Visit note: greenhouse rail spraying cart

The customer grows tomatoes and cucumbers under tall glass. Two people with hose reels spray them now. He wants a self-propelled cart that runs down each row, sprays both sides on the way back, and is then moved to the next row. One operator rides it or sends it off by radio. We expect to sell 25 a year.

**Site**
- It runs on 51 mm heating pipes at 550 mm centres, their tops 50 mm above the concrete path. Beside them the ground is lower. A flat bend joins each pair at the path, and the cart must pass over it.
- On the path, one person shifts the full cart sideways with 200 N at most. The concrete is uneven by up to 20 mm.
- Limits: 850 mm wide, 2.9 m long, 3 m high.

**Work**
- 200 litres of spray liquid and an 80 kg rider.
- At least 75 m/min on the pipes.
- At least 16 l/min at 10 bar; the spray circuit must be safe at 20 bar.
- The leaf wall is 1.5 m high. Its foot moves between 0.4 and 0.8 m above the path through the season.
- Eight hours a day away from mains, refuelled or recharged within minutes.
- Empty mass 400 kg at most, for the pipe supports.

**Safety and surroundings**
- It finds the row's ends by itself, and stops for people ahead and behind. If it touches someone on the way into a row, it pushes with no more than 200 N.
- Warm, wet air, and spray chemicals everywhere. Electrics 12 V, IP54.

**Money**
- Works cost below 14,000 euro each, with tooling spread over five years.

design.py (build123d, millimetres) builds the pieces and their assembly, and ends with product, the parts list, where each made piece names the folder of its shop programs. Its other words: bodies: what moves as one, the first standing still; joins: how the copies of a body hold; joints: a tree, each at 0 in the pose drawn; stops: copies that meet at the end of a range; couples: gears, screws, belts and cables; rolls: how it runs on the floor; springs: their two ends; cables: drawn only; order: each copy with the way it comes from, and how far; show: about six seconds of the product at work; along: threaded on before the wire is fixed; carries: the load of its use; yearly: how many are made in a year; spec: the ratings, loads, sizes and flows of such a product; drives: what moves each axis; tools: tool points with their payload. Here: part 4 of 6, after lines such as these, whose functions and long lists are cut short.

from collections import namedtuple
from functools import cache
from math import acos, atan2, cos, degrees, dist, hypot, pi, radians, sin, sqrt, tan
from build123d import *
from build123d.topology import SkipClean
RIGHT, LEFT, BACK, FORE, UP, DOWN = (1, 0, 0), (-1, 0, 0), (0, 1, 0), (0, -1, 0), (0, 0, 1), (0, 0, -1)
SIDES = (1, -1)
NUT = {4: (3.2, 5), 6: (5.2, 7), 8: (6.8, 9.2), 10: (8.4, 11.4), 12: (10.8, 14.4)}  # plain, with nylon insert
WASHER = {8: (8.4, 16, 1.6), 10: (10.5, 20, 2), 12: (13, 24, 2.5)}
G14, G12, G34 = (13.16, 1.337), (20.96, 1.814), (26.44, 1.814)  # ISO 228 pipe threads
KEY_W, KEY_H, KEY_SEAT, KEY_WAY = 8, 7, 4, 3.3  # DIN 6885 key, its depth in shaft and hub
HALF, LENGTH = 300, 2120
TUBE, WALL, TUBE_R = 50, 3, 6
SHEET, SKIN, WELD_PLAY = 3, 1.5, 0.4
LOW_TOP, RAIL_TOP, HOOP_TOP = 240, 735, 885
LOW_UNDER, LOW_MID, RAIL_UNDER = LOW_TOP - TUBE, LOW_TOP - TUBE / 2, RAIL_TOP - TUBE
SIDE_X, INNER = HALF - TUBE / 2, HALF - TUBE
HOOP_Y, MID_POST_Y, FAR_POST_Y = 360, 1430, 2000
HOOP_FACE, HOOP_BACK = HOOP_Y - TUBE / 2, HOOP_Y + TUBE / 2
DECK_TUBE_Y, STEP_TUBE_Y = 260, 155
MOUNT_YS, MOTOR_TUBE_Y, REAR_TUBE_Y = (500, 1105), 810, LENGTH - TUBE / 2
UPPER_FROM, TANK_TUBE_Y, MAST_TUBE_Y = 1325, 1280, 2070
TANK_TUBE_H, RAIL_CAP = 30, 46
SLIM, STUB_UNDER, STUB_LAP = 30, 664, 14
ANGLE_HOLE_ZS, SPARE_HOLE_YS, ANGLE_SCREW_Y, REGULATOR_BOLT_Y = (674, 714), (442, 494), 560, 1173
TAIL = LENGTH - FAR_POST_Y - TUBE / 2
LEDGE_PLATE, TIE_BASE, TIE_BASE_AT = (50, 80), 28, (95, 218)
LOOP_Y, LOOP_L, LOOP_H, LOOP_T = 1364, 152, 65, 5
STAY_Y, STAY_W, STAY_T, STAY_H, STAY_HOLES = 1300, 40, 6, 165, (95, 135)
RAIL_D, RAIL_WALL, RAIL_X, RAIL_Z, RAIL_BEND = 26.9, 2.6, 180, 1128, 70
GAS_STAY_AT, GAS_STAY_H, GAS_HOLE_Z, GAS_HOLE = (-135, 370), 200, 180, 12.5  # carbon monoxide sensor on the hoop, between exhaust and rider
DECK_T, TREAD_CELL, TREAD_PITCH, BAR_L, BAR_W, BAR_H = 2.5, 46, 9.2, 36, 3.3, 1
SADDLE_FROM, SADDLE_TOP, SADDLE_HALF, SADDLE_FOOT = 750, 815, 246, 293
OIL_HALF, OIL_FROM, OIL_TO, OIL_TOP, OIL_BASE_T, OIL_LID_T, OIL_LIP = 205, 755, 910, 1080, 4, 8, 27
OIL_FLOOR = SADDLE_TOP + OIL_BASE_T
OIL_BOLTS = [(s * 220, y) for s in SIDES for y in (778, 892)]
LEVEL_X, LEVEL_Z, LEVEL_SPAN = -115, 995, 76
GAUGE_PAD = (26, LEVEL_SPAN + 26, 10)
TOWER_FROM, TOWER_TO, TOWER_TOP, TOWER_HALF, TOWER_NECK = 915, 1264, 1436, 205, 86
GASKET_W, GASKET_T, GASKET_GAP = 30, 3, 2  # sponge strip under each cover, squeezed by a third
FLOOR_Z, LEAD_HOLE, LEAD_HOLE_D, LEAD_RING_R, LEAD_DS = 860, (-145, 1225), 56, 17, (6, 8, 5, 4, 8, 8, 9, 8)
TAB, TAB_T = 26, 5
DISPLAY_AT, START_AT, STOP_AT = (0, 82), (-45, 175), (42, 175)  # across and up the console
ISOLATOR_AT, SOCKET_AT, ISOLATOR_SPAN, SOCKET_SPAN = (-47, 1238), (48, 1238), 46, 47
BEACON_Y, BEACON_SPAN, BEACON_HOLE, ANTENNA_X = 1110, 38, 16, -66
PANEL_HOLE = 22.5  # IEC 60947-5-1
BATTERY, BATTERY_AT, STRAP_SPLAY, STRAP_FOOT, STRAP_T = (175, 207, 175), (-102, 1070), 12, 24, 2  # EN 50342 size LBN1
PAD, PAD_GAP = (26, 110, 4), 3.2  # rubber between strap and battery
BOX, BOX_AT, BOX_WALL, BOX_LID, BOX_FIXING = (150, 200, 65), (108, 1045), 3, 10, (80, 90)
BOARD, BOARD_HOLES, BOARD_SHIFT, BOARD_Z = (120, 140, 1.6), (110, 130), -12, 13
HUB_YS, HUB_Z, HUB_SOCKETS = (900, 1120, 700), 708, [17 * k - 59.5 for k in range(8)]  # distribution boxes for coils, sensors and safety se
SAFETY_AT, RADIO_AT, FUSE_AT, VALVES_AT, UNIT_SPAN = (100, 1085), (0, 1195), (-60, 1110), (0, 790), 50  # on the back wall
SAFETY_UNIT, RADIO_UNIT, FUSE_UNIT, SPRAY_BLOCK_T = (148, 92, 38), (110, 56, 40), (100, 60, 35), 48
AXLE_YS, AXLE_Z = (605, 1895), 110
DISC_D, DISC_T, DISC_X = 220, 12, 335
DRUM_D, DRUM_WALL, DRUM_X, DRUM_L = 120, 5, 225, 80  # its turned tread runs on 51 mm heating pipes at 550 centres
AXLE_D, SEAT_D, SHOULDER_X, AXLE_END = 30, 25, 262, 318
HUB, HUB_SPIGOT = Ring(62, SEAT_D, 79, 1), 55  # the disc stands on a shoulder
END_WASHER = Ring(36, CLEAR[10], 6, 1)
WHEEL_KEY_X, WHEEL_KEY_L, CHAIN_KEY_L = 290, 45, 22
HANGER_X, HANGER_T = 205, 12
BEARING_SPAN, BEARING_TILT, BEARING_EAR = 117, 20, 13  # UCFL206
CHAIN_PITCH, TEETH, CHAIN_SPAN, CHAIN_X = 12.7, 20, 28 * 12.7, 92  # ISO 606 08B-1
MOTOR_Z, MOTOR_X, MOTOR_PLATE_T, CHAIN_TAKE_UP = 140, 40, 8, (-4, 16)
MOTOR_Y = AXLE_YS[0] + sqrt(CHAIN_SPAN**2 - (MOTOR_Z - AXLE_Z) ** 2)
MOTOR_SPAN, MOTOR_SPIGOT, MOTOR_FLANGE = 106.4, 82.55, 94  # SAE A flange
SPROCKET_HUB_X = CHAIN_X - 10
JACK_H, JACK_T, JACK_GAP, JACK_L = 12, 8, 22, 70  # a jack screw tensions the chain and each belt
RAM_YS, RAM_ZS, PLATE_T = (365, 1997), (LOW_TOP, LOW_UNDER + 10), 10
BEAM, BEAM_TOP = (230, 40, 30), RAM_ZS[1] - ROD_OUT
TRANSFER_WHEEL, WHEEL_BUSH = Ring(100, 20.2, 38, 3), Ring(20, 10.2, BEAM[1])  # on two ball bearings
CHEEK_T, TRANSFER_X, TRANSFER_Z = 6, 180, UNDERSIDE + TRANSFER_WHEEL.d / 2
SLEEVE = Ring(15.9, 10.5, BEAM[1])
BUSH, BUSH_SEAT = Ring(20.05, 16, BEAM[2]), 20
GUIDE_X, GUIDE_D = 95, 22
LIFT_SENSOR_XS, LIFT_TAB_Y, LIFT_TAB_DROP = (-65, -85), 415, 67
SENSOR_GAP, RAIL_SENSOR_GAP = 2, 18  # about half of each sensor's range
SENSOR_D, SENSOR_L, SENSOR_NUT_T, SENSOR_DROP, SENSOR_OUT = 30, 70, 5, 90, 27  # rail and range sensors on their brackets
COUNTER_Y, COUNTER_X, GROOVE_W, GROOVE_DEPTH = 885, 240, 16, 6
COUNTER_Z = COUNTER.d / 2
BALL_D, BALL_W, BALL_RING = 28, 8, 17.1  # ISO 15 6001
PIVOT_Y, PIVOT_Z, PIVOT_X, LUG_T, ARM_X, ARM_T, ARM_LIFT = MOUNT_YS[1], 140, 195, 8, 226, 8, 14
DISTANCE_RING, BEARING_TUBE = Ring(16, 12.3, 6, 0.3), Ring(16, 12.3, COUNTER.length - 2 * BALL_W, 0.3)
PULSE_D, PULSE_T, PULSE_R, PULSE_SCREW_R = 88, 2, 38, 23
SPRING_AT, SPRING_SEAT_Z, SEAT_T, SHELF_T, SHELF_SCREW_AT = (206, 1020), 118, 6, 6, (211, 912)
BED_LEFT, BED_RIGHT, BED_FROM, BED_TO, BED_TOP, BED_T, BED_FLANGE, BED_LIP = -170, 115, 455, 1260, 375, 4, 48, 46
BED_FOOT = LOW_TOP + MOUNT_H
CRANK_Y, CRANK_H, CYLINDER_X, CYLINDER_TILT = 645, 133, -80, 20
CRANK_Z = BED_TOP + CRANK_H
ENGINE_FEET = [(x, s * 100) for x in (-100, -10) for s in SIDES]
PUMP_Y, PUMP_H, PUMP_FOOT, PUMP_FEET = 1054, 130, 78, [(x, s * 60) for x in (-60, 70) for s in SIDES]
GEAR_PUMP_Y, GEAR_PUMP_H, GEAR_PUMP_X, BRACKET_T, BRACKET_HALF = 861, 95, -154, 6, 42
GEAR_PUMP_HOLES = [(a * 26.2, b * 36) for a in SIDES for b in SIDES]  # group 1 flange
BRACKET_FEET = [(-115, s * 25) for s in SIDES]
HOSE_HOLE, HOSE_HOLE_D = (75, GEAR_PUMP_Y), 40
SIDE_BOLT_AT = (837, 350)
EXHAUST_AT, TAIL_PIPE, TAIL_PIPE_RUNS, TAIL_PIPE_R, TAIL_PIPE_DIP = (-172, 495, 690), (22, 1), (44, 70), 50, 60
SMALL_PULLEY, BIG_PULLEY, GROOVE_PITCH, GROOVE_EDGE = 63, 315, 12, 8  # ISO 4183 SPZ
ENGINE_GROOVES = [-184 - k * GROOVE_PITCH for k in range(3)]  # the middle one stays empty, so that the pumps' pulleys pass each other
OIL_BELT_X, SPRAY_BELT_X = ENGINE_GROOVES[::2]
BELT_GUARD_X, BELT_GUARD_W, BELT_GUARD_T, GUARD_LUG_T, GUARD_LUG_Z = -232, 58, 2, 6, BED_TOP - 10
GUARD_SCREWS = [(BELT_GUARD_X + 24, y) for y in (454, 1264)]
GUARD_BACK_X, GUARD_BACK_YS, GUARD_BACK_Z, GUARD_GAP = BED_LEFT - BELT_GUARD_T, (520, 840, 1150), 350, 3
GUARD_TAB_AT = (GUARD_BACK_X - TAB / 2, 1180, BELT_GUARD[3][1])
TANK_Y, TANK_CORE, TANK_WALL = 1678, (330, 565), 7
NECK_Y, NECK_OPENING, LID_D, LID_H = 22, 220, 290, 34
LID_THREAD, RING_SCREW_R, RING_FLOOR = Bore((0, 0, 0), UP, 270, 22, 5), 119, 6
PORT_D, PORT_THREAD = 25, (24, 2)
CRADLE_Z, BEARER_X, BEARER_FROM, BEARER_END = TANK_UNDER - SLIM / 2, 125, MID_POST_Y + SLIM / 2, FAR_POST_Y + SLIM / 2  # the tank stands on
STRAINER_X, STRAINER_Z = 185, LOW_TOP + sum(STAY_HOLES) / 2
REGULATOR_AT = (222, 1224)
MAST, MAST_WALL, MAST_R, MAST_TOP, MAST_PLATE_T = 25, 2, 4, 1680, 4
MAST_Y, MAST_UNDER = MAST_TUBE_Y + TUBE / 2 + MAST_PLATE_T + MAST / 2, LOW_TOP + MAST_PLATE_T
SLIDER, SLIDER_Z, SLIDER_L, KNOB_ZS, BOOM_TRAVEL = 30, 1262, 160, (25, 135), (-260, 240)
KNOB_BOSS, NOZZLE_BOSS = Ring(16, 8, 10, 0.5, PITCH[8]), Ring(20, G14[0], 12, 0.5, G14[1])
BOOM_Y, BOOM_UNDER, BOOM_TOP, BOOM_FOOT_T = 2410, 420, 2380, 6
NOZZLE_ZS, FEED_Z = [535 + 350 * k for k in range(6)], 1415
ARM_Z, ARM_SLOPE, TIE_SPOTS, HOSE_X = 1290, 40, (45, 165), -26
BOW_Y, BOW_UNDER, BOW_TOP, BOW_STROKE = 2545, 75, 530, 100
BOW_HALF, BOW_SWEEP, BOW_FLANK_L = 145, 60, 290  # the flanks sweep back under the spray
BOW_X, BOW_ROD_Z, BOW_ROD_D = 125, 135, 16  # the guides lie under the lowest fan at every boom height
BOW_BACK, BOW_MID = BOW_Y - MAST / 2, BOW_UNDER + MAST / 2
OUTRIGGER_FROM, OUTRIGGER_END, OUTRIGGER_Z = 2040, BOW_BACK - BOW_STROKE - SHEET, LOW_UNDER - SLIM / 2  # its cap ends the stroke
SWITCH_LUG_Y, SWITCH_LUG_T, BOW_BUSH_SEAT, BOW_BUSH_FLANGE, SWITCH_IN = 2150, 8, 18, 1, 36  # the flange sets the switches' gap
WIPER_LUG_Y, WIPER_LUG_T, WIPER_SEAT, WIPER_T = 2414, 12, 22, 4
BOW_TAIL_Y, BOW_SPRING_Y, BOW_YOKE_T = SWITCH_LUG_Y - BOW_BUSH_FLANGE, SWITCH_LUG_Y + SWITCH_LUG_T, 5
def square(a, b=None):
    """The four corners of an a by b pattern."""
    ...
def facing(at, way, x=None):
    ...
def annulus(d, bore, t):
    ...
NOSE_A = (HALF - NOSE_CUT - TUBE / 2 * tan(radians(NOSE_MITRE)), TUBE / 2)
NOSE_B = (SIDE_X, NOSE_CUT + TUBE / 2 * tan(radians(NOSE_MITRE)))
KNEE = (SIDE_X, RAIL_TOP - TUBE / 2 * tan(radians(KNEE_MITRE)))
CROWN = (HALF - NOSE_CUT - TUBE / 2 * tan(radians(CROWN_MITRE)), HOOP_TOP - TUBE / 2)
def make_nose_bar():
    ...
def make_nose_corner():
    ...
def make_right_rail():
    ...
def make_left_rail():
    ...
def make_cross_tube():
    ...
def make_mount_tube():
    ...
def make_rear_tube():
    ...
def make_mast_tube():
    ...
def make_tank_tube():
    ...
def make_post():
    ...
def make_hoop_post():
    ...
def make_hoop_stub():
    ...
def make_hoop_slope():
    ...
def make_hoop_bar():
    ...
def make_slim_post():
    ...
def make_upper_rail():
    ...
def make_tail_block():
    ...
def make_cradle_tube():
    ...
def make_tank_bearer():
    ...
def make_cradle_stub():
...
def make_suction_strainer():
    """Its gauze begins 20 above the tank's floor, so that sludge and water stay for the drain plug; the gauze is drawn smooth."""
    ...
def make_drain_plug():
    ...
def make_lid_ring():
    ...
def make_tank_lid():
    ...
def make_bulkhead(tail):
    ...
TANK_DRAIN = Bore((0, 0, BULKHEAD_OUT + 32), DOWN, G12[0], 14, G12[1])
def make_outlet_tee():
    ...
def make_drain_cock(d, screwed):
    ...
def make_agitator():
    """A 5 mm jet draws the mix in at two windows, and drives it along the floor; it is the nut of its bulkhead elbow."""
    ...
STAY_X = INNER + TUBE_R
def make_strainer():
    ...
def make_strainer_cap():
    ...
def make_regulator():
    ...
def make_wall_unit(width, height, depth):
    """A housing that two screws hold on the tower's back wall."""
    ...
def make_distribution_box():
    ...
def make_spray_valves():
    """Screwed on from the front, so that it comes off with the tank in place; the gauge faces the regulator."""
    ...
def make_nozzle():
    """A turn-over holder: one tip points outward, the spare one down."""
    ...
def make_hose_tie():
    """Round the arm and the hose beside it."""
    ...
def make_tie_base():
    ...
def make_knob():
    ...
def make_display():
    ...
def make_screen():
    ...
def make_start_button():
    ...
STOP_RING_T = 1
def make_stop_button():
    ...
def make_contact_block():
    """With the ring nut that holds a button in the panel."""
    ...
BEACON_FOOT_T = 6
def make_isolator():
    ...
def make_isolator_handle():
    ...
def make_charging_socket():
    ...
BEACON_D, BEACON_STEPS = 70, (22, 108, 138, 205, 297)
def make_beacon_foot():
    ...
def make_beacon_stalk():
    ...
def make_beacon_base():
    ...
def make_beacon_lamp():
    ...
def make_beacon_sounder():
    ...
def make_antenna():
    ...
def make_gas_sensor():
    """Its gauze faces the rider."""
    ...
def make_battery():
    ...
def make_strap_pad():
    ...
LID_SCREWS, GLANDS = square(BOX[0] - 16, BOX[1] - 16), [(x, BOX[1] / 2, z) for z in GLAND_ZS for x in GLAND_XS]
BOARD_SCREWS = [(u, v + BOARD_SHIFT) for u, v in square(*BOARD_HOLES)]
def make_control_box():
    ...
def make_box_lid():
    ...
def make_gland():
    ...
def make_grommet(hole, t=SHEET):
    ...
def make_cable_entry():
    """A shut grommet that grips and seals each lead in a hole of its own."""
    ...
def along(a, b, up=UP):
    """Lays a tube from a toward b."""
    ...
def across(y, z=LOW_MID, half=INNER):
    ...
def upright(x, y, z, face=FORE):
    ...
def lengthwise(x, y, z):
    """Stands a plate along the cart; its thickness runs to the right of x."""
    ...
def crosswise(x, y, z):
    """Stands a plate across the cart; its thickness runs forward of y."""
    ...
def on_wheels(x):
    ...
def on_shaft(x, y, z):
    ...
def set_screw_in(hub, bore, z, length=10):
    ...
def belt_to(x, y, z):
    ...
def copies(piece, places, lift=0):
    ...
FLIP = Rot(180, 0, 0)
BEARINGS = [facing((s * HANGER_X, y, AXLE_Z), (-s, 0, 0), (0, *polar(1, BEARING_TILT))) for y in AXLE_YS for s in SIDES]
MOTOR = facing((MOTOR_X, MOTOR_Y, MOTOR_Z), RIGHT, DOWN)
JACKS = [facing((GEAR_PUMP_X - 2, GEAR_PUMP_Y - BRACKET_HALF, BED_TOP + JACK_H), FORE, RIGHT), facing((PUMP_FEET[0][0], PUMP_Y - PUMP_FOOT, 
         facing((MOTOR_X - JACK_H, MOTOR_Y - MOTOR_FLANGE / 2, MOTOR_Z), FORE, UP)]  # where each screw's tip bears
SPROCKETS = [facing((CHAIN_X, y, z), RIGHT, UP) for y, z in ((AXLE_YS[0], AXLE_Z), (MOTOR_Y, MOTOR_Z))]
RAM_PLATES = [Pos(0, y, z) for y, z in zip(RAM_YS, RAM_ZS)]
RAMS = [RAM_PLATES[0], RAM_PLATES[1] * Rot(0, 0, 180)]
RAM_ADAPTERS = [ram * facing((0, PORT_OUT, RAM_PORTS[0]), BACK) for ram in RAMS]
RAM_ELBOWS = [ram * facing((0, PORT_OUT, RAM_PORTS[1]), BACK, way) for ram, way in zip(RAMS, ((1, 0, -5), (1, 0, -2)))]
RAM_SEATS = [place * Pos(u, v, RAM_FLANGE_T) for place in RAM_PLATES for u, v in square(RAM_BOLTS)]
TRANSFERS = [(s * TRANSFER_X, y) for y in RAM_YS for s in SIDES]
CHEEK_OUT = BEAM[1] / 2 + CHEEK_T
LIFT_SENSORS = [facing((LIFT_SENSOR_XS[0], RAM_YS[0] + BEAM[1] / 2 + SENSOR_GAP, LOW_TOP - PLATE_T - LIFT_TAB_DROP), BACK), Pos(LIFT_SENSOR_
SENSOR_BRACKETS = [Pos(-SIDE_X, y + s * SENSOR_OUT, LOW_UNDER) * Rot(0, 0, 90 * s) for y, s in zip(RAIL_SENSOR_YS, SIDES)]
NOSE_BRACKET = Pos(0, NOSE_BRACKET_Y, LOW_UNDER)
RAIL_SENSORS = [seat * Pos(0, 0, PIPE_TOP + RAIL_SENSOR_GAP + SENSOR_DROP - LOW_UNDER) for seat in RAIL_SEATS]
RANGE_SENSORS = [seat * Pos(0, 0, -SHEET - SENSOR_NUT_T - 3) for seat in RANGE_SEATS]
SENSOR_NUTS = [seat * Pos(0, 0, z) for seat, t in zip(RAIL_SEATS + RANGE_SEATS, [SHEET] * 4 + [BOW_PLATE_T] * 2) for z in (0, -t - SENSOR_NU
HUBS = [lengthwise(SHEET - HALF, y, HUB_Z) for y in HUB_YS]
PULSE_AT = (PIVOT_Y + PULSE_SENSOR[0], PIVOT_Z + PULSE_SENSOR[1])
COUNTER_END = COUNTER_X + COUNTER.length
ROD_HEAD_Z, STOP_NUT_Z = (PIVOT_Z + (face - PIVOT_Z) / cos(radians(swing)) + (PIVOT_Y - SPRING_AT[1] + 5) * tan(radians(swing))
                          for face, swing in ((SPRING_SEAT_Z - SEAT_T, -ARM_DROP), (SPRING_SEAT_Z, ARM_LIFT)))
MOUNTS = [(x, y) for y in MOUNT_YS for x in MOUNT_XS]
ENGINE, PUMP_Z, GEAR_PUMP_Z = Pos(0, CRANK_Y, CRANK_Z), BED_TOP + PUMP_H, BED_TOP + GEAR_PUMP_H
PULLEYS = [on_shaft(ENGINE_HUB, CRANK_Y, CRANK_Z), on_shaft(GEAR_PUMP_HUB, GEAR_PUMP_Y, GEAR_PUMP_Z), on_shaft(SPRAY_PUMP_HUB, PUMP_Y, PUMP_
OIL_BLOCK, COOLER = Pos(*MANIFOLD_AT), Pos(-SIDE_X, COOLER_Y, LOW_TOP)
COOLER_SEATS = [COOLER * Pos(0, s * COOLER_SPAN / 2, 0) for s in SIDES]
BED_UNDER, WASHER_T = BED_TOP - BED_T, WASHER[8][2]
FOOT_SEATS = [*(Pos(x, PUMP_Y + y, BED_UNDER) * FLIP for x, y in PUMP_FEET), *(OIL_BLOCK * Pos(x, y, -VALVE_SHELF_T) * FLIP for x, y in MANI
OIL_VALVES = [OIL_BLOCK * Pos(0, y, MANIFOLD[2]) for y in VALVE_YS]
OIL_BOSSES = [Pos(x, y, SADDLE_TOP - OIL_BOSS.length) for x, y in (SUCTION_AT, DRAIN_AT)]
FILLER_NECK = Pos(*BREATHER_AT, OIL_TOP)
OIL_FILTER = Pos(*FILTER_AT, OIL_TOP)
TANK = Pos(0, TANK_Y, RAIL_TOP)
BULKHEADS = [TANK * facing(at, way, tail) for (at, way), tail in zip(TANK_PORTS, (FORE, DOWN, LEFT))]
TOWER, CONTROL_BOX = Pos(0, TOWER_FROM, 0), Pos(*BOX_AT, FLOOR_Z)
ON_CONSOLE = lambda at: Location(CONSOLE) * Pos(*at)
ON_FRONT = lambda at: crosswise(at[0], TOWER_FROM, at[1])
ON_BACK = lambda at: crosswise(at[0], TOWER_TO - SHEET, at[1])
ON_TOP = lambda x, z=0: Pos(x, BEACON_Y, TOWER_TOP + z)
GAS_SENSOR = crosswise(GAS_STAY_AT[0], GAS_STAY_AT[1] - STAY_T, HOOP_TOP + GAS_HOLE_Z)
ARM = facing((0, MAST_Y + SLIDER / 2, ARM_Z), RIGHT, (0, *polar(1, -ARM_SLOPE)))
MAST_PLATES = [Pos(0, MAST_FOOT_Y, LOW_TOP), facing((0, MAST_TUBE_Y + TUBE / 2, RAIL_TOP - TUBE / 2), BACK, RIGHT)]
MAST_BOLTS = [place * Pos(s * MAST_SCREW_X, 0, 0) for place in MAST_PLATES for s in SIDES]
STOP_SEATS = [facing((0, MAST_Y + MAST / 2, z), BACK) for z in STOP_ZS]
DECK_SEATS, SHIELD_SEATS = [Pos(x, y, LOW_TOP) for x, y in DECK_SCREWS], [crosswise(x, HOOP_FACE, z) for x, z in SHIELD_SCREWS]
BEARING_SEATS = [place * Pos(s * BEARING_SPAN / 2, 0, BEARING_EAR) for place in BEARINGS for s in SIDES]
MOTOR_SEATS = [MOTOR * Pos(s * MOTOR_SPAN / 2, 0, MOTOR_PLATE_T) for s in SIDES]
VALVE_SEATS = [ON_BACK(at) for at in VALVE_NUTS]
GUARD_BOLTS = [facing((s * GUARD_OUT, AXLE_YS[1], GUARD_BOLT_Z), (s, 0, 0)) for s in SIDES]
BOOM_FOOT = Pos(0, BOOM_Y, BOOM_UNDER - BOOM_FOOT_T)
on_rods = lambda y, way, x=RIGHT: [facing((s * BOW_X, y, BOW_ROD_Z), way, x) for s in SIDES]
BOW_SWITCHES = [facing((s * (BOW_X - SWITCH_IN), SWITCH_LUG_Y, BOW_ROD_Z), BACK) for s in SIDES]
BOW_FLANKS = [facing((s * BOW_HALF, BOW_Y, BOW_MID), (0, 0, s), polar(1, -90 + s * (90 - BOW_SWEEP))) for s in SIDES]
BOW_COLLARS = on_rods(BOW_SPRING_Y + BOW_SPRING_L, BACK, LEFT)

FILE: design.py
KNOB_AT = [(MAST / 2, MAST_Y, SLIDER_Z + z) for z in KNOB_ZS]
NOZZLE_SEATS = [facing((s * MAST / 2, BOOM_Y, z), (s, 0, 0), DOWN) for s in SIDES for z in NOZZLE_ZS]
FEED_SEAT = facing((0, BOOM_Y - MAST / 2, FEED_Z), FORE, DOWN)

if __name__ == "__main__":
    assembly = Compound(children=[
        along((*NOSE_B, LOW_MID), (SIDE_X, LENGTH, LOW_MID)) * make_right_rail(),  # Right rail-1
        along((-SIDE_X, NOSE_B[1], LOW_MID), (-SIDE_X, LENGTH, LOW_MID)) * make_left_rail(),  # Left rail-1
        Pos(-NOSE_A[0], NOSE_A[1], LOW_MID) * make_nose_bar(),  # Nose bar-1
        *copies(make_nose_corner(), [along((*NOSE_A, LOW_MID), (*NOSE_B, LOW_MID)), along((-SIDE_X, NOSE_B[1], LOW_MID), (-NOSE_A[0], NOSE_A[1], LOW_MID))]),  # Nose corner
        *copies(make_cross_tube(), map(across, (DECK_TUBE_Y, MOTOR_TUBE_Y, STEP_TUBE_Y))),  # Cross tube
        *copies(make_mount_tube(), map(across, MOUNT_YS)),  # Mount tube
        across(REAR_TUBE_Y) * make_rear_tube(),  # Rear tube-1
        *copies(make_post(), [upright(s * SIDE_X, y, LOW_TOP, (s, 0, 0)) for y in (MID_POST_Y, FAR_POST_Y) for s in SIDES]),  # Post
        *copies(make_upper_rail(), [facing((s * SIDE_X, UPPER_FROM, RAIL_TOP - TUBE / 2), UP, BACK) for s in SIDES]),  # Upper rail
        *copies(make_tail_block(), [facing((s * SIDE_X, LENGTH - TAIL, z), (s, 0, 0), BACK) for z in (LOW_TOP + TUBE / 2, RAIL_UNDER - TUBE / 2) for s in SIDES]),  # Tail block
        *copies(make_tail_cap(), [crosswise(s * SIDE_X, LENGTH + SHEET, z) for z in (LOW_TOP, RAIL_UNDER) for s in SIDES]),  # Tail cap
        *copies(make_rail_cap(), [crosswise(s * (HALF - SHEET - RAIL_CAP / 2), UPPER_FROM, RAIL_TOP - SHEET - RAIL_CAP / 2) for s in SIDES]),  # Rail cap
        *copies(make_crush_sleeve(), [Pos(x, y, LOW_UNDER) for x, y in MOUNTS]),  # Crush sleeve
        *copies(make_gusset(), [lengthwise(s * (HALF - 9) - SHEET / 2, LENGTH - TAIL, LOW_TOP + TUBE) for s in SIDES]),  # Gusset
        across(MAST_TUBE_Y, RAIL_TOP - TUBE / 2) * make_mast_tube(),  # Mast tube-1
        across(TANK_TUBE_Y, RAIL_TOP - SHEET - TANK_TUBE_H / 2, SADDLE_FOOT) * make_tank_tube(),  # Tank tube-1
        *copies(make_ledge_plate(), [facing((s * INNER, TANK_TUBE_Y - 10, RAIL_TOP - SHEET * (s > 0)), (0, 0, s), (s, 0, 0)) for s in SIDES]),  # Ledge plate
        across(MID_POST_Y, CRADLE_Z) * make_cradle_tube(),  # Cradle tube-1
        *copies(make_tank_bearer(), [facing((s * BEARER_X, BEARER_FROM, CRADLE_Z), UP, BACK) for s in SIDES]),  # Tank bearer
        *copies(make_cradle_stub(), [facing((s * INNER, FAR_POST_Y, CRADLE_Z), UP, (-s, 0, 0)) for s in SIDES]),  # Cradle stub
        *copies(make_outrigger(), [facing((s * BOW_X, OUTRIGGER_FROM, OUTRIGGER_Z), UP, BACK) for s in SIDES]),  # Outrigger
        *copies(make_bearer_cap(), [crosswise(s * x, y, z) for x, y, z in ((BEARER_X, BEARER_END + SHEET, CRADLE_Z), (BOW_X, OUTRIGGER_END + SHEET, OUTRIGGER_Z), (BOW_X, OUTRIGGER_FROM, OUTRIGGER_Z)) for s in SIDES]),  # Bearer cap
        *copies(make_switch_lug(), [facing((s * BOW_X, SWITCH_LUG_Y + SWITCH_LUG_T * (s > 0), BOW_ROD_Z), (0, -s, 0), (s, 0, 0)) for s in SIDES]),  # Switch lug
        *copies(make_wiper_lug(), on_rods(WIPER_LUG_Y + WIPER_LUG_T, FORE)),  # Wiper lug
        OIL_BLOCK * make_valve_shelf(),  # Valve shelf-1
        upright(SIDE_X, HOOP_Y, LOW_TOP) * make_hoop_post(),  # Hoop post-1
        upright(WALL + SLIM / 2 - HALF, HOOP_FACE + WALL + SLIM / 2, LOW_TOP) * make_slim_post(),  # Slim post-1
        upright(-SIDE_X, HOOP_Y, STUB_UNDER, BACK) * make_hoop_stub(),  # Hoop stub-1

        *copies(make_hoop_slope(), [along((s * KNEE[0], HOOP_Y, KNEE[1]), (s * CROWN[0], HOOP_Y, CROWN[1]), (0, -s, 0)) for s in SIDES]),  # Hoop slope
        facing((CROWN[0], HOOP_Y, CROWN[1]), FORE, LEFT) * make_hoop_bar(),  # Hoop bar-1
        Pos(HALF, HOOP_BACK, RAIL_TOP) * make_right_angle(),  # Right angle-1
        Pos(-HALF, HOOP_BACK, RAIL_TOP) * make_left_angle(),  # Left angle-1
        *copies(make_fork_loop(), [Pos(s * SIDE_X, LOOP_Y, LOW_UNDER) for s in SIDES]),  # Fork loop
        *copies(make_wheel_guard(), [Pos(s * HALF, AXLE_YS[1], 0) * Rot(0, 0, 90 - 90 * s) for s in SIDES]),  # Wheel guard
        lengthwise(STAY_X, STAY_Y, LOW_TOP) * make_strainer_stay(),  # Strainer stay-1
        *copies(make_handrail(), [Pos(s * RAIL_X, HOOP_Y, HOOP_TOP) for s in SIDES]),  # Handrail
        crosswise(*GAS_STAY_AT, HOOP_TOP) * make_gas_stay(),  # Gas stay-1
        Pos(0, SADDLE_FROM, 0) * make_saddle(),  # Saddle-1
        TOWER * make_tower_shell(),  # Tower shell-1
        crosswise(0, TOWER_TO, 0) * make_tower_back(),  # Tower back-1
        TOWER * make_tower_floor(),  # Tower floor-1
        *copies(make_cover_tab(), tab_seats(1) + tab_seats(-1) + floor_seats(1, SHEET) + floor_seats(-1, SHEET)),  # Cover tab
        *copies(make_near_hanger(), [lengthwise(x, AXLE_YS[0], AXLE_Z) for x in (HANGER_X, -HANGER_X - HANGER_T)]),  # Near hanger
        *copies(make_far_hanger(), [lengthwise(x, AXLE_YS[1], AXLE_Z) for x in (HANGER_X, -HANGER_X - HANGER_T)]),  # Far hanger
        lengthwise(MOTOR_X, MOTOR_Y, MOTOR_Z) * make_motor_plate(),  # Motor plate-1
        RAM_PLATES[0] * make_near_ram_plate(),  # Near ram plate-1
        RAM_PLATES[1] * make_far_ram_plate(),  # Far ram plate-1
        crosswise(LIFT_SENSOR_XS[0], LIFT_TAB_Y + TAB_T, LOW_TOP - PLATE_T) * make_sensor_tab(),  # Sensor tab-1
        *copies(make_sensor_bracket(), SENSOR_BRACKETS),  # Sensor bracket
        NOSE_BRACKET * make_nose_bracket(),  # Nose bracket-1
        Pos(*SPRING_AT, LOW_UNDER) * make_arm_shelf(),  # Arm shelf-1
        *copies(make_pivot_lug(), [lengthwise(x, PIVOT_Y, PIVOT_Z) for x in (PIVOT_X - LUG_T, PIVOT_X + SLEEVE.length)]),  # Pivot lug

        *copies(make_rivet_nut(5), DECK_SEATS + SHIELD_SEATS + STOP_SEATS + VALVE_SEATS),  # Small rivet nut
        *copies(make_rivet_nut(8), MAST_BOLTS + COOLER_SEATS),  # Large rivet nut
        *copies(make_button_screw(8, 16), [lengthwise(HALF, ANGLE_SCREW_Y, z) for z in ANGLE_HOLE_ZS]),  # Angle screw
        *copies(make_nut(8), [on_shaft(HALF - SHEET, ANGLE_SCREW_Y, z) for z in ANGLE_HOLE_ZS]),  # Angle nut
        *copies(make_bolt(10, 12), GUARD_BOLTS),  # Wheel guard bolt
        *copies(make_nut(10, False), [place * FLIP for place in GUARD_BOLTS], SHEET),  # Wheel guard nut
        Pos(*SHELF_SCREW_AT, LOW_UNDER + SHELF_T) * make_button_screw(5, 10),  # Shelf screw-1
        crosswise(TIE_BASE_AT[0], LENGTH - TUBE, TIE_BASE_AT[1]) * make_tie_base(),  # Tie base-1
        Pos(0, 0, LOW_TOP) * make_deck(),  # Deck-1
        *copies(make_button_screw(5, 16), DECK_SEATS, DECK_T),  # Deck screw
        crosswise(0, HOOP_FACE, 0) * make_shield(),  # Shield-1
        *copies(make_button_screw(5, 16), SHIELD_SEATS, SKIN),  # Shield screw
        TOWER * make_right_cover(),  # Right cover-1
        TOWER * make_left_cover(),  # Left cover-1
        TOWER * make_right_gasket(),  # Right gasket-1
        TOWER * make_left_gasket(),  # Left gasket-1
        *copies(make_button_screw(5, 12), cover_seats(1) + cover_seats(-1), GASKET_GAP + SKIN),  # Cover screw

        *copies(make_axle(), [Pos(0, y, AXLE_Z) for y in AXLE_YS]),  # Axle
        *copies(make_bearing_housing(), BEARINGS),  # Bearing housing
        *copies(make_bearing_insert(), BEARINGS),  # Bearing insert
        *copies(make_set_screw(6), [place * facing((0, AXLE_D / 2 + 6, INSERT_SCREW_Z), BACK) for place in BEARINGS]),  # Insert screw
        *copies(make_bearing_sleeve(), BEARING_SEATS, -BEARING_EAR),  # Bearing sleeve
        *copies(make_washer(12), BEARING_SEATS),  # Bearing washer
        *copies(make_bolt(12, 30), BEARING_SEATS, WASHER[12][2]),  # Bearing bolt
        *copies(make_key(WHEEL_KEY_L), [Pos(s * WHEEL_KEY_X, y, AXLE_Z + SEAT_D / 2 - KEY_SEAT) for y in AXLE_YS for s in SIDES]),  # Wheel key
        *copies(make_wheel_hub(), on_wheels(SHOULDER_X)),  # Wheel hub
        *copies(make_wheel_drum(), on_wheels(DRUM_X)),  # Wheel drum
        *copies(make_wheel_web(), on_wheels(SHOULDER_X + 6)),  # Wheel web
        *copies(make_wheel_flange(), on_wheels(DRUM_X + DRUM_L)),  # Wheel flange
        *copies(make_wheel_disc(), on_wheels(DISC_X)),  # Wheel disc
        *copies(make_end_washer(), on_wheels(SHOULDER_X + HUB.length)),  # End washer
        *copies(make_sunk_screw(50), on_wheels(SHOULDER_X + HUB.length + END_WASHER.length)),  # Wheel screw
        MOTOR * make_drive_motor(),  # Drive motor-1
        facing((MOTOR_X, MOTOR_Y, MOTOR_Z), RIGHT, UP) * make_motor_shaft(),  # Motor shaft-1
        *copies(make_washer(12), MOTOR_SEATS),  # Motor washer
        *copies(make_bolt(12, 40), MOTOR_SEATS, WASHER[12][2]),  # Motor bolt
        *copies(make_nut(12), [MOTOR * Pos(s * MOTOR_SPAN / 2, 0, -14) * FLIP for s in SIDES]),  # Motor nut
        Pos(SPROCKET_HUB_X, AXLE_YS[0], AXLE_Z + AXLE_D / 2 - KEY_SEAT) * make_key(CHAIN_KEY_L),  # Sprocket key-1
        SPROCKETS[0] * make_sprocket(AXLE_D),  # Axle sprocket-1
        SPROCKETS[1] * make_sprocket(25),  # Motor sprocket-1
        *copies(make_set_screw(10), [set_screw_in(hub, bore, SPROCKET_SCREW_Z) for hub, bore in zip(SPROCKETS, (AXLE_D, 25))]),  # Sprocket screw
        facing((CHAIN_X, AXLE_YS[0], AXLE_Z), RIGHT, (0, MOTOR_Y - AXLE_YS[0], MOTOR_Z - AXLE_Z)) * make_chain(),  # Chain-1
        *copies(make_jack_lug(), JACKS, JACK_GAP),  # Jack lug
        *copies(make_bolt(8, JACK_L), JACKS, JACK_L),  # Jack screw
        *copies(make_nut(8, False), JACKS, JACK_GAP + JACK_T),  # Jack nut

        *copies(make_ram_barrel(), RAMS),  # Ram barrel
        *copies(make_ram_rod(), RAMS),  # Ram rod
        *copies(make_hose_elbow(6), RAM_ELBOWS),  # Ram elbow
        *copies(make_hose_adapter(), RAM_ADAPTERS),  # Ram adapter
        *copies(make_washer(10), RAM_SEATS),  # Ram washer
        *copies(make_bolt(10, 30), RAM_SEATS, WASHER[10][2]),  # Ram bolt
        RAM_PLATES[0] * Pos(GUIDE_X, 0, -PLATE_T) * make_near_guide_rod(),  # Near guide rod-1
        RAM_PLATES[1] * Pos(GUIDE_X, 0, -PLATE_T) * make_far_guide_rod(),  # Far guide rod-1
        *copies(make_sunk_screw(30), [place * Pos(GUIDE_X, 0, 0) for place in RAM_PLATES]),  # Guide screw
        *copies(make_carrier_beam(), [Pos(0, y, BEAM_TOP) for y in RAM_YS]),  # Carrier beam
        *copies(make_carrier_cheek(), [facing((x, y + side * CHEEK_OUT - CHEEK_T * (side > 0) + CHEEK_T * (x > 0), TRANSFER_Z), (0, -x, 0), (x, 0, 0)) for x, y in TRANSFERS for side in SIDES]),  # Carrier cheek
        *copies(make_guide_bush(), [Pos(GUIDE_X, y, BEAM_TOP - BEAM[2]) for y in RAM_YS]),  # Guide bush
        Pos(0, RAM_YS[0], BEAM_TOP) * make_rod_spacer(),  # Rod spacer-1
        Pos(0, RAM_YS[0], BEAM_TOP - BEAM[2]) * FLIP * make_bolt(16, 100),  # Near rod bolt-1
        Pos(0, RAM_YS[1], BEAM_TOP - BEAM[2]) * FLIP * make_bolt(16, 60),  # Far rod bolt-1
        *copies(make_transfer_wheel(), [crosswise(x, y + TRANSFER_WHEEL.length / 2, TRANSFER_Z) for x, y in TRANSFERS]),  # Transfer wheel
        *copies(make_wheel_bush(), [crosswise(x, y + BEAM[1] / 2, TRANSFER_Z) for x, y in TRANSFERS]),  # Wheel bush
        lengthwise(PIVOT_X, PIVOT_Y, PIVOT_Z) * make_pivot_sleeve(),  # Pivot sleeve-1
        *copies(make_bolt(10, 70), [*(crosswise(x, y - CHEEK_OUT, TRANSFER_Z) for x, y in TRANSFERS), on_shaft(PIVOT_X - LUG_T, PIVOT_Y, PIVOT_Z)]),  # Pivot bolt
        *copies(make_nut(10), [*(facing((x, y + CHEEK_OUT, TRANSFER_Z), BACK) for x, y in TRANSFERS), lengthwise(PIVOT_X + SLEEVE.length + LUG_T, PIVOT_Y, PIVOT_Z)]),  # Pivot nut
        *copies(make_sensor(12, 50), LIFT_SENSORS),  # Lift sensor
        *copies(make_thin_nut(12, 17, 4), [facing((LIFT_SENSOR_XS[0], LIFT_TAB_Y + TAB_T, LOW_TOP - PLATE_T - LIFT_TAB_DROP), BACK), Pos(LIFT_SENSOR_XS[1], RAM_YS[1], RAM_ZS[1]), on_shaft(ARM_X, *PULSE_AT)]),  # Sensor nut
        *copies(make_sensor(SENSOR_D, SENSOR_L), RAIL_SENSORS),  # Rail sensor
        *copies(make_thin_nut(SENSOR_D, 36, SENSOR_NUT_T), SENSOR_NUTS[:4]),  # Rail sensor nut
        *copies(make_sensor(SENSOR_D, SENSOR_L), RANGE_SENSORS),  # Range sensor
        *copies(make_thin_nut(SENSOR_D, 36, SENSOR_NUT_T), SENSOR_NUTS[4:]),  # Range sensor nut

        Pos(-BOW_HALF, BOW_Y, BOW_MID) * make_bow_bar(),  # Bow bar-1
        *copies(make_bow_flank(), BOW_FLANKS),  # Bow flank
        *copies(make_bow_post(), [upright(s * BOW_X, BOW_Y, BOW_UNDER + MAST) for s in SIDES]),  # Bow post
        *copies(make_boom_cap(), [*(Pos(s * BOW_X, BOW_Y, BOW_TOP) for s in SIDES), *(flank * lengthwise(BOW_FLANK_L, 0, 0) for flank in BOW_FLANKS)]),  # Bow cap
        crosswise(0, BOW_BACK, 0) * make_bow_plate(),  # Bow plate-1
        *copies(make_bow_rod(), on_rods(BOW_TAIL_Y, BACK)),  # Bow rod
        *copies(make_button_screw(8, 16), on_rods(BOW_Y + MAST / 2, BACK)),  # Bow screw
        crosswise(0, BOW_TAIL_Y, BOW_ROD_Z) * make_bow_yoke(),  # Bow yoke-1
        *copies(make_bolt(8, 20), on_rods(BOW_TAIL_Y, FORE), BOW_YOKE_T),  # Bow bolt
        *copies(make_bow_bush(), on_rods(SWITCH_LUG_Y, FORE)),  # Bow bush
        *copies(make_front_bush(), on_rods(WIPER_LUG_Y, BACK)),  # Front bush
        *copies(make_bow_wiper(), on_rods(WIPER_LUG_Y + WIPER_LUG_T - WIPER_T, BACK)),  # Bow wiper
        *copies(make_bow_spring(), on_rods(BOW_SPRING_Y, BACK)),  # Bow spring
        *copies(make_bow_collar(), BOW_COLLARS),  # Bow collar
        *copies(make_set_screw(6), [collar * facing(COLLAR_THREADS[0].at, FORE) for collar in BOW_COLLARS]),  # Collar screw
        *copies(make_sensor(12, 50), BOW_SWITCHES),  # Bow switch
        *copies(make_thin_nut(12, 17, 4), BOW_SWITCHES, SWITCH_LUG_T),  # Switch nut

        lengthwise(ARM_X, PIVOT_Y, PIVOT_Z) * make_measuring_arm(),  # Measuring arm-1
        lengthwise(PIVOT_X + 0.5, PIVOT_Y, PIVOT_Z) * make_pivot_boss(),  # Pivot boss-1
        lengthwise(PIVOT_X + (SLEEVE.length - BUSH.length) / 2, PIVOT_Y, PIVOT_Z) * make_arm_bush(),  # Arm bush-1
        Pos(*SPRING_AT, SPRING_SEAT_Z) * make_spring_seat(),  # Spring seat-1
        Pos(*SPRING_AT, SPRING_SEAT_Z) * make_arm_spring(),  # Arm spring-1
        Pos(*SPRING_AT, ROD_HEAD_Z) * FLIP * make_bolt(8, 130),  # Spring rod-1
        *copies(make_nut(8, False), [Pos(*SPRING_AT, z) for z in (STOP_NUT_Z, STOP_NUT_Z + NUT[8][0], LOW_UNDER - NUT[8][0], LOW_UNDER + SHELF_T)]),  # Spring rod nut
        lengthwise(COUNTER_X, COUNTER_Y, COUNTER_Z) * make_measuring_wheel(),  # Measuring wheel-1
        lengthwise(COUNTER_X - PULSE_T, COUNTER_Y, COUNTER_Z) * make_pulse_disc(),  # Pulse disc-1
        *copies(make_pan_screw(3.5, 6.6, 2.9, 13), [on_shaft(COUNTER_X - PULSE_T, COUNTER_Y + u, COUNTER_Z + v) for u, v in PULSE_SCREWS]),  # Disc screw
        *copies(annulus(BALL_D, BALL_RING + 0.2, BALL_W), [lengthwise(x, COUNTER_Y, COUNTER_Z) for x in (COUNTER_X, COUNTER_END - BALL_W)]),  # Outer ring
        *copies(annulus(BALL_RING, 12, BALL_W), [lengthwise(x, COUNTER_Y, COUNTER_Z) for x in (COUNTER_X, COUNTER_END - BALL_W)]),  # Inner ring
        *copies(make_distance_ring(), [lengthwise(x, COUNTER_Y, COUNTER_Z) for x in (ARM_X + ARM_T, COUNTER_END)]),  # Distance ring
        lengthwise(COUNTER_X + BALL_W, COUNTER_Y, COUNTER_Z) * make_bearing_tube(),  # Bearing tube-1
        lengthwise(COUNTER_END + DISTANCE_RING.length, COUNTER_Y, COUNTER_Z) * make_bolt(12, 110),  # Wheel bolt-1
        on_shaft(ARM_X, COUNTER_Y, COUNTER_Z) * make_nut(12),  # Wheel nut-1
        on_shaft(COUNTER_X - PULSE_T - SENSOR_GAP, *PULSE_AT) * make_sensor(12, 50),  # Distance sensor-1

        *copies(make_rubber_mount(), [Pos(x, y, LOW_TOP) for x, y in MOUNTS]),  # Rubber mount
        *copies(make_bolt(8, 60), [Pos(x, y, LOW_UNDER) * FLIP for x, y in MOUNTS]),  # Mount bolt
        Pos(0, BED_FROM, 0) * make_subframe(),  # Subframe-1
        *copies(make_subframe_end(), [crosswise((BED_LEFT + BED_RIGHT) / 2, y, BED_TOP) for y in (BED_FROM + BED_T, BED_TO)]),  # Subframe end
        *copies(make_guard_lug(), [Pos(x, y, GUARD_LUG_Z) for x, y in GUARD_SCREWS]),  # Guard lug
        *copies(make_washer(8), [Pos(x, y, BED_FOOT + BED_T) for x, y in MOUNTS]),  # Subframe washer
        *copies(make_bolt(8, 16), [Pos(x, y, BED_FOOT + BED_T + WASHER_T) for x, y in MOUNTS]),  # Subframe bolt
        lengthwise(BED_RIGHT, *SIDE_BOLT_AT) * make_bolt(10, 20),  # Side bolt-1
        on_shaft(BED_RIGHT - BED_T, *SIDE_BOLT_AT) * make_nut(10),  # Side nut-1
        Pos(*HOSE_HOLE, BED_TOP) * make_grommet(HOSE_HOLE_D, BED_T),  # Hose grommet-1
        ENGINE * make_engine_block(),  # Engine block-1
        ENGINE * make_rocker_cover(),  # Rocker cover-1
        ENGINE * make_fan_shroud(),  # Fan shroud-1
        ENGINE * make_air_cleaner(),  # Air cleaner-1
        ENGINE * make_muffler(),  # Muffler-1
        ENGINE * make_fuel_tank(),  # Fuel tank-1
        ENGINE * make_fuel_cap(),  # Fuel cap-1
        on_shaft(PTO_X, CRANK_Y, CRANK_Z) * make_crankshaft(),  # Crankshaft-1
        Pos(*EXHAUST_AT) * make_tail_pipe(),  # Tail pipe-1
        Pos(*EXHAUST_AT) * Pos(TAIL_PIPE_HOLE.at) * make_pan_screw(3.5, 6.6, 2.9, 9.5),  # Tail pipe screw-1
        *copies(make_bolt(10, 40), [Pos(x, CRANK_Y + y, BED_UNDER) * FLIP for x, y in ENGINE_FEET]),  # Engine bolt
        *copies(make_nut(10), [Pos(x, CRANK_Y + y, BED_TOP + FOOT_T) for x, y in ENGINE_FEET]),  # Engine nut
        PULLEYS[0] * make_pulley(SMALL_PULLEY, ENGINE_GROOVES, ENGINE_HUB, 25),  # Engine pulley-1
        PULLEYS[1] * make_pulley(SMALL_PULLEY, (OIL_BELT_X,), GEAR_PUMP_HUB, 15),  # Oil pump pulley-1
        PULLEYS[2] * make_pulley(BIG_PULLEY, (SPRAY_BELT_X,), SPRAY_PUMP_HUB, 25),  # Spray pump pulley-1
        *copies(make_set_screw(10), [set_screw_in(hub, bore, PULLEY_SCREW_Z) for hub, bore in zip(PULLEYS, (25, 15, 25))]),  # Pulley screw
        belt_to(OIL_BELT_X, GEAR_PUMP_Y, GEAR_PUMP_Z) * make_belt(hypot(GEAR_PUMP_Y - CRANK_Y, GEAR_PUMP_Z - CRANK_Z), SMALL_PULLEY),  # Oil pump belt-1
        belt_to(SPRAY_BELT_X, PUMP_Y, PUMP_Z) * make_belt(hypot(PUMP_Y - CRANK_Y, PUMP_Z - CRANK_Z), BIG_PULLEY),  # Spray pump belt-1
        Pos(0, PUMP_Y, PUMP_Z) * make_pump_case(),  # Spray pump case-1
        Pos(0, PUMP_Y, PUMP_Z) * make_pump_heads(),  # Spray pump heads-1
        on_shaft(PUMP_NOSE, PUMP_Y, PUMP_Z) * make_pump_shaft(),  # Spray pump shaft-1
        Pos(GEAR_PUMP_X, GEAR_PUMP_Y, BED_TOP) * make_pump_bracket(),  # Pump bracket-1
        Pos(GEAR_PUMP_X, GEAR_PUMP_Y, GEAR_PUMP_Z) * make_gear_pump(),  # Oil pump-1
        on_shaft(GEAR_PUMP_X, GEAR_PUMP_Y, GEAR_PUMP_Z) * make_gear_pump_shaft(),  # Oil pump shaft-1
        *copies(make_bolt(6, 16), [on_shaft(GEAR_PUMP_X - BRACKET_T, GEAR_PUMP_Y + u, GEAR_PUMP_Z + v) for u, v in GEAR_PUMP_HOLES]),  # Oil pump bolt
        *copies(make_bolt(8, 25), [Pos(x, GEAR_PUMP_Y + y, BED_TOP + BRACKET_T) for x, y in BRACKET_FEET]),  # Bracket bolt
        *copies(make_washer(8), [Pos(x, GEAR_PUMP_Y + y, BED_UNDER) * FLIP for x, y in BRACKET_FEET]),  # Bracket washer
        *copies(make_nut(8), [Pos(x, GEAR_PUMP_Y + y, BED_UNDER) * FLIP for x, y in BRACKET_FEET], WASHER_T),  # Bracket nut
        OIL_BLOCK * make_manifold(),  # Manifold-1
        OIL_VALVES[0] * make_oil_valve(),  # Lift valve-1
        OIL_VALVES[1] * make_oil_valve(),  # Travel valve-1
        *copies(make_cap_screw(5, 8.5, 60), [place * Pos(u, v, VALVE_H) for place in OIL_VALVES for u, v in VALVE_SCREWS]),  # Valve screw
        *copies(make_washer(8), FOOT_SEATS),  # Foot washer
        *copies(make_bolt(8, 20), FOOT_SEATS, WASHER_T),  # Foot bolt
        COOLER * make_oil_cooler(),  # Oil cooler-1
        *copies(make_bolt(8, 20), COOLER_SEATS, COOLER_FOOT_T),  # Cooler bolt
        Pos(BELT_GUARD_X, 0, 0) * make_guard_rim(),  # Guard rim-1
        lengthwise(BELT_GUARD_X, 0, 0) * make_guard_plate(),  # Guard plate-1
        *copies(make_bolt(6, 16), [Pos(x, y, GUARD_LUG_Z + BELT_GUARD_T) for x, y in GUARD_SCREWS]),  # Guard bolt
        Pos(BELT_GUARD_X, 0, 0) * make_guard_floor(),  # Guard floor-1
        lengthwise(GUARD_BACK_X, 0, 0) * make_guard_back(),  # Guard back-1
        Pos(*GUARD_TAB_AT) * make_cover_tab(),  # Guard tab-1
        Pos(*GUARD_TAB_AT) * Pos(0, 0, BELT_GUARD_T) * make_button_screw(5, 10),  # Guard screw-1
        *copies(make_bolt(6, 16), [on_shaft(GUARD_BACK_X, y, GUARD_BACK_Z) for y in GUARD_BACK_YS]),  # Guard back bolt
        *copies(make_nut(6), [lengthwise(BED_LEFT + BED_T, y, GUARD_BACK_Z) for y in GUARD_BACK_YS]),  # Guard back nut

        Pos(0, OIL_FROM, SADDLE_TOP) * make_oil_tank_base(),  # Oil tank base-1
        Pos(0, OIL_FROM, OIL_FLOOR) * make_oil_tank_shell(),  # Oil tank shell-1
        crosswise(LEVEL_X, OIL_FROM + SHEET + GAUGE_PAD[2], LEVEL_Z) * make_gauge_pad(),  # Gauge pad-1
        crosswise(0, OIL_TO, OIL_FLOOR) * make_oil_tank_back(),  # Oil tank back-1
        lengthwise(20, OIL_FROM + SHEET + 1, OIL_FLOOR) * make_oil_baffle(),  # Oil baffle-1
        Pos(0, OIL_FROM, OIL_TOP - OIL_LID_T) * make_oil_tank_lid(),  # Oil tank lid-1
        *copies(make_oil_boss(), OIL_BOSSES),  # Oil boss
        OIL_BOSSES[0] * FLIP * make_suction_strainer(),  # Oil strainer-1
        OIL_BOSSES[1] * FLIP * make_drain_plug(),  # Drain plug-1
        *copies(make_washer(8), [Pos(x, y, OIL_FLOOR) for x, y in OIL_BOLTS]),  # Oil tank washer
        *copies(make_bolt(8, 20), [Pos(x, y, OIL_FLOOR) for x, y in OIL_BOLTS], WASHER_T),  # Oil tank bolt

        *copies(make_nut(8), [Pos(x, y, SADDLE_TOP - SHEET) * FLIP for x, y in OIL_BOLTS]),  # Oil tank nut
        OIL_FILTER * make_oil_filter(),  # Oil filter-1
        *copies(make_bolt(8, 20), [OIL_FILTER * Pos(u, v, FILTER_EAR_T) for u, v in FILTER_EARS]),  # Filter bolt
        OIL_FILTER * Pos(FILTER_PORT.at) * make_return_elbow(),  # Return elbow-1
        FILLER_NECK * make_filler_neck(),  # Filler neck-1
        *copies(make_pan_screw(4, 8, 3.1, 10), [FILLER_NECK * Pos(u, v, FILLER_T) for u, v in BREATHER_SCREWS]),  # Filler screw
        FILLER_NECK * make_breather(),  # Breather-1
        crosswise(LEVEL_X, OIL_FROM, LEVEL_Z) * make_level_gauge(),  # Level gauge-1
        *copies(make_bolt(10, 32), [crosswise(LEVEL_X, OIL_FROM - LEVEL_T, LEVEL_Z + s * LEVEL_SPAN / 2) for s in SIDES]),  # Banjo bolt

        TANK * make_spray_tank(),  # Spray tank-1
        TANK * Pos(0, NECK_Y, NECK_TOP) * make_lid_ring(),  # Lid ring-1
        *copies(make_pan_screw(3.5, 6.6, 2.9, 13), [TANK * Pos(u, NECK_Y + v, NECK_TOP + RING_FLOOR) for u, v in RING_SCREWS]),  # Ring screw
        TANK * Pos(0, NECK_Y, NECK_TOP) * make_tank_lid(),  # Tank lid-1
        BULKHEADS[0] * make_outlet_tee(),  # Outlet tee-1
        BULKHEADS[0] * Pos(TANK_DRAIN.at) * make_drain_cock(G12[0], 12),  # Tank cock-1
        *copies(make_bulkhead(12.5), BULKHEADS[1:]),  # Bulkhead elbow
        *copies(make_thin_nut(PORT_THREAD[0], 36, 8), [place * Pos(0, 0, -TANK_WALL) * FLIP for place in BULKHEADS[::2]]),  # Bulkhead nut
        BULKHEADS[1] * Pos(0, 0, -TANK_WALL) * FLIP * make_agitator(),  # Agitator-1
        Pos(STRAINER_X, STAY_Y, STRAINER_Z) * make_strainer(),  # Strainer-1
        Pos(STRAINER_X, STAY_Y, STRAINER_Z) * make_strainer_cap(),  # Strainer cap-1
        *copies(make_bolt(8, 16), [lengthwise(STAY_X + STAY_T, STAY_Y, LOW_TOP + z) for z in STAY_HOLES]),  # Strainer bolt
        Pos(*REGULATOR_AT, RAIL_TOP) * make_regulator(),  # Regulator-1
        *copies(make_button_screw(8, 16), [lengthwise(HALF, REGULATOR_BOLT_Y, z) for z in ANGLE_HOLE_ZS]),  # Regulator screw
        ON_BACK(VALVES_AT) * make_spray_valves(),  # Spray valves-1
        *copies(make_cap_screw(5, 8.5, 60), VALVE_SEATS, SPRAY_BLOCK_T),  # Spray valve bolt

        upright(0, MAST_Y, MAST_UNDER, RIGHT) * make_mast_post(),  # Mast post-1
        *copies(make_mast_plate(), MAST_PLATES),  # Mast plate
        *copies(make_washer(8), MAST_BOLTS, MAST_PLATE_T),  # Mast washer
        *copies(make_bolt(8, 25), MAST_BOLTS, MAST_PLATE_T + WASHER_T),  # Mast bolt
        *copies(make_cap_screw(5, STOP_HEAD, 12), STOP_SEATS),  # Stop screw
        upright(0, MAST_Y, SLIDER_Z, LEFT) * make_boom_sleeve(),  # Boom sleeve-1
        *copies(make_knob_boss(), [lengthwise(SLIDER / 2, y, z) for _, y, z in KNOB_AT]),  # Knob boss
        *copies(make_knob(), [lengthwise(*at) for at in KNOB_AT]),  # Star knob
        ARM * make_boom_arm(),  # Boom arm-1
        *copies(make_hose_tie(), [ARM * Pos(spot, 0, 0) for spot in TIE_SPOTS]),  # Hose tie
        upright(0, BOOM_Y, BOOM_UNDER, LEFT) * make_boom_pipe(),  # Boom pipe-1
        *copies(make_boom_cap(), [Pos(0, BOOM_Y, BOOM_TOP), Pos(0, MAST_Y, MAST_TOP)]),  # Boom cap
        BOOM_FOOT * make_boom_foot(),  # Boom foot-1
        BOOM_FOOT * FLIP * make_drain_cock(G14[0], BOOM_FOOT_T),  # Boom cock-1
        *copies(make_nozzle_boss(), [*NOZZLE_SEATS, FEED_SEAT]),  # Nozzle boss
        *copies(make_nozzle(), [seat * Pos(0, 0, NOZZLE_BOSS.length) for seat in NOZZLE_SEATS]),  # Nozzle
        FEED_SEAT * Pos(0, 0, NOZZLE_BOSS.length) * make_hose_elbow(8.5),  # Feed elbow-1

        ON_CONSOLE(DISPLAY_AT) * make_display(),  # Display-1
        ON_CONSOLE(DISPLAY_AT) * make_screen(),  # Screen-1
        ON_CONSOLE(DISPLAY_AT) * Pos(0, 0, -SHEET) * FLIP * make_thin_nut(52, 62, 10),  # Display nut-1
        ON_CONSOLE(START_AT) * make_start_button(),  # Start button-1
        ON_CONSOLE(STOP_AT) * annulus(52, PANEL_HOLE, STOP_RING_T),  # Stop ring-1
        ON_CONSOLE(STOP_AT) * Pos(0, 0, STOP_RING_T) * make_stop_button(),  # Emergency stop button-1
        ON_CONSOLE(START_AT) * Pos(0, 0, -SHEET) * FLIP * make_thin_nut(22, 27, 5),  # Button nut-1
        ON_CONSOLE(STOP_AT) * Pos(0, 0, -SHEET) * FLIP * make_contact_block(),  # Contact block-1
        ON_FRONT(ISOLATOR_AT) * make_isolator(),  # Isolator-1
        ON_FRONT(ISOLATOR_AT) * make_isolator_handle(),  # Isolator handle-1
        ON_FRONT(SOCKET_AT) * make_charging_socket(),  # Charging socket-1
        *copies(make_button_screw(4, 16), [crosswise(x, TOWER_FROM - t, z) for x, z, t in PANEL_SCREWS]),  # Panel screw
        *copies(make_nut(4), [facing((x, TOWER_FROM + SHEET, z), BACK) for x, z, _ in PANEL_SCREWS]),  # Panel nut
        ON_TOP(0) * make_beacon_foot(),  # Beacon foot-1
        ON_TOP(0, BEACON_STEPS[0]) * make_beacon_stalk(),  # Beacon stalk-1
        ON_TOP(0, BEACON_STEPS[1]) * make_beacon_base(),  # Beacon base-1
        ON_TOP(0, BEACON_STEPS[2]) * make_beacon_lamp(),  # Beacon lamp-1
        ON_TOP(0, BEACON_STEPS[3]) * make_beacon_sounder(),  # Beacon sounder-1
        *copies(make_button_screw(4, 16), [ON_TOP(0, BEACON_FOOT_T) * Pos(u, v) for u, v in square(BEACON_SPAN)]),  # Beacon screw
        *copies(make_nut(4), [ON_TOP(0, -SHEET) * Pos(u, v) * FLIP for u, v in square(BEACON_SPAN)]),  # Beacon nut
        ON_TOP(ANTENNA_X) * make_antenna(),  # Antenna-1
        ON_TOP(ANTENNA_X, -SHEET) * FLIP * make_thin_nut(12, 17, 4),  # Antenna nut-1
        GAS_SENSOR * make_gas_sensor(),  # Gas sensor-1
        GAS_SENSOR * Pos(0, 0, -STAY_T) * FLIP * make_thin_nut(12, 17, 4),  # Gas sensor nut-1
        Pos(*BATTERY_AT, FLOOR_Z) * make_battery(),  # Battery-1
        Pos(*BATTERY_AT, FLOOR_Z + BATTERY[2] + PAD_GAP - PAD[2]) * make_strap_pad(),  # Strap pad-1
        Pos(*BATTERY_AT, FLOOR_Z) * make_battery_strap(),  # Battery strap-1
        *copies(make_bolt(6, 16), [Pos(BATTERY_AT[0], BATTERY_AT[1] + y, FLOOR_Z + STRAP_T) for y in STRAP_YS]),  # Strap bolt
        *copies(make_nut(6), [Pos(BATTERY_AT[0], BATTERY_AT[1] + y, FLOOR_Z - SHEET) * FLIP for y in STRAP_YS]),  # Strap nut
        CONTROL_BOX * make_control_box(),  # Control box-1
        CONTROL_BOX * Pos(0, BOARD_SHIFT, BOARD_Z) * make_controller_board(),  # Controller board-1
        *copies(make_pan_screw(3, 5.6, 2.4, 6), [CONTROL_BOX * Pos(u, v, BOARD_Z + BOARD[2]) for u, v in BOARD_SCREWS]),  # Board screw
        *copies(make_gland(), [CONTROL_BOX * facing(at, BACK, RIGHT) for at in GLANDS]),  # Cable gland
        CONTROL_BOX * Pos(0, 0, BOX[2]) * make_box_lid(),  # Box lid-1
        *copies(make_button_screw(4, 20), [CONTROL_BOX * Pos(u, v, BOX[2] + BOX_LID) for u, v in LID_SCREWS]),  # Lid screw
        *copies(make_button_screw(5, 10), [CONTROL_BOX * Pos(u, v, -SHEET) * FLIP for u, v in square(*BOX_FIXING)]),  # Box screw
        ON_BACK(SAFETY_AT) * make_wall_unit(*SAFETY_UNIT),  # Safety controller-1
        ON_BACK(RADIO_AT) * make_wall_unit(*RADIO_UNIT),  # Radio receiver-1
        ON_BACK(FUSE_AT) * make_wall_unit(*FUSE_UNIT),  # Fuse box-1
        *copies(make_distribution_box(), HUBS),  # Distribution box
        *copies(make_button_screw(5, 10), [*(facing((x, TOWER_TO, z), BACK) for x, z in BACK_UNITS), *(facing((-HALF, y, HUB_Z), LEFT) for y in HUB_SCREW_YS)]),  # Unit screw
        Pos(*LEAD_HOLE, FLOOR_Z) * make_cable_entry(),  # Cable entry-1
        ON_TOP(0) * make_grommet(BEACON_HOLE),  # Beacon grommet-1
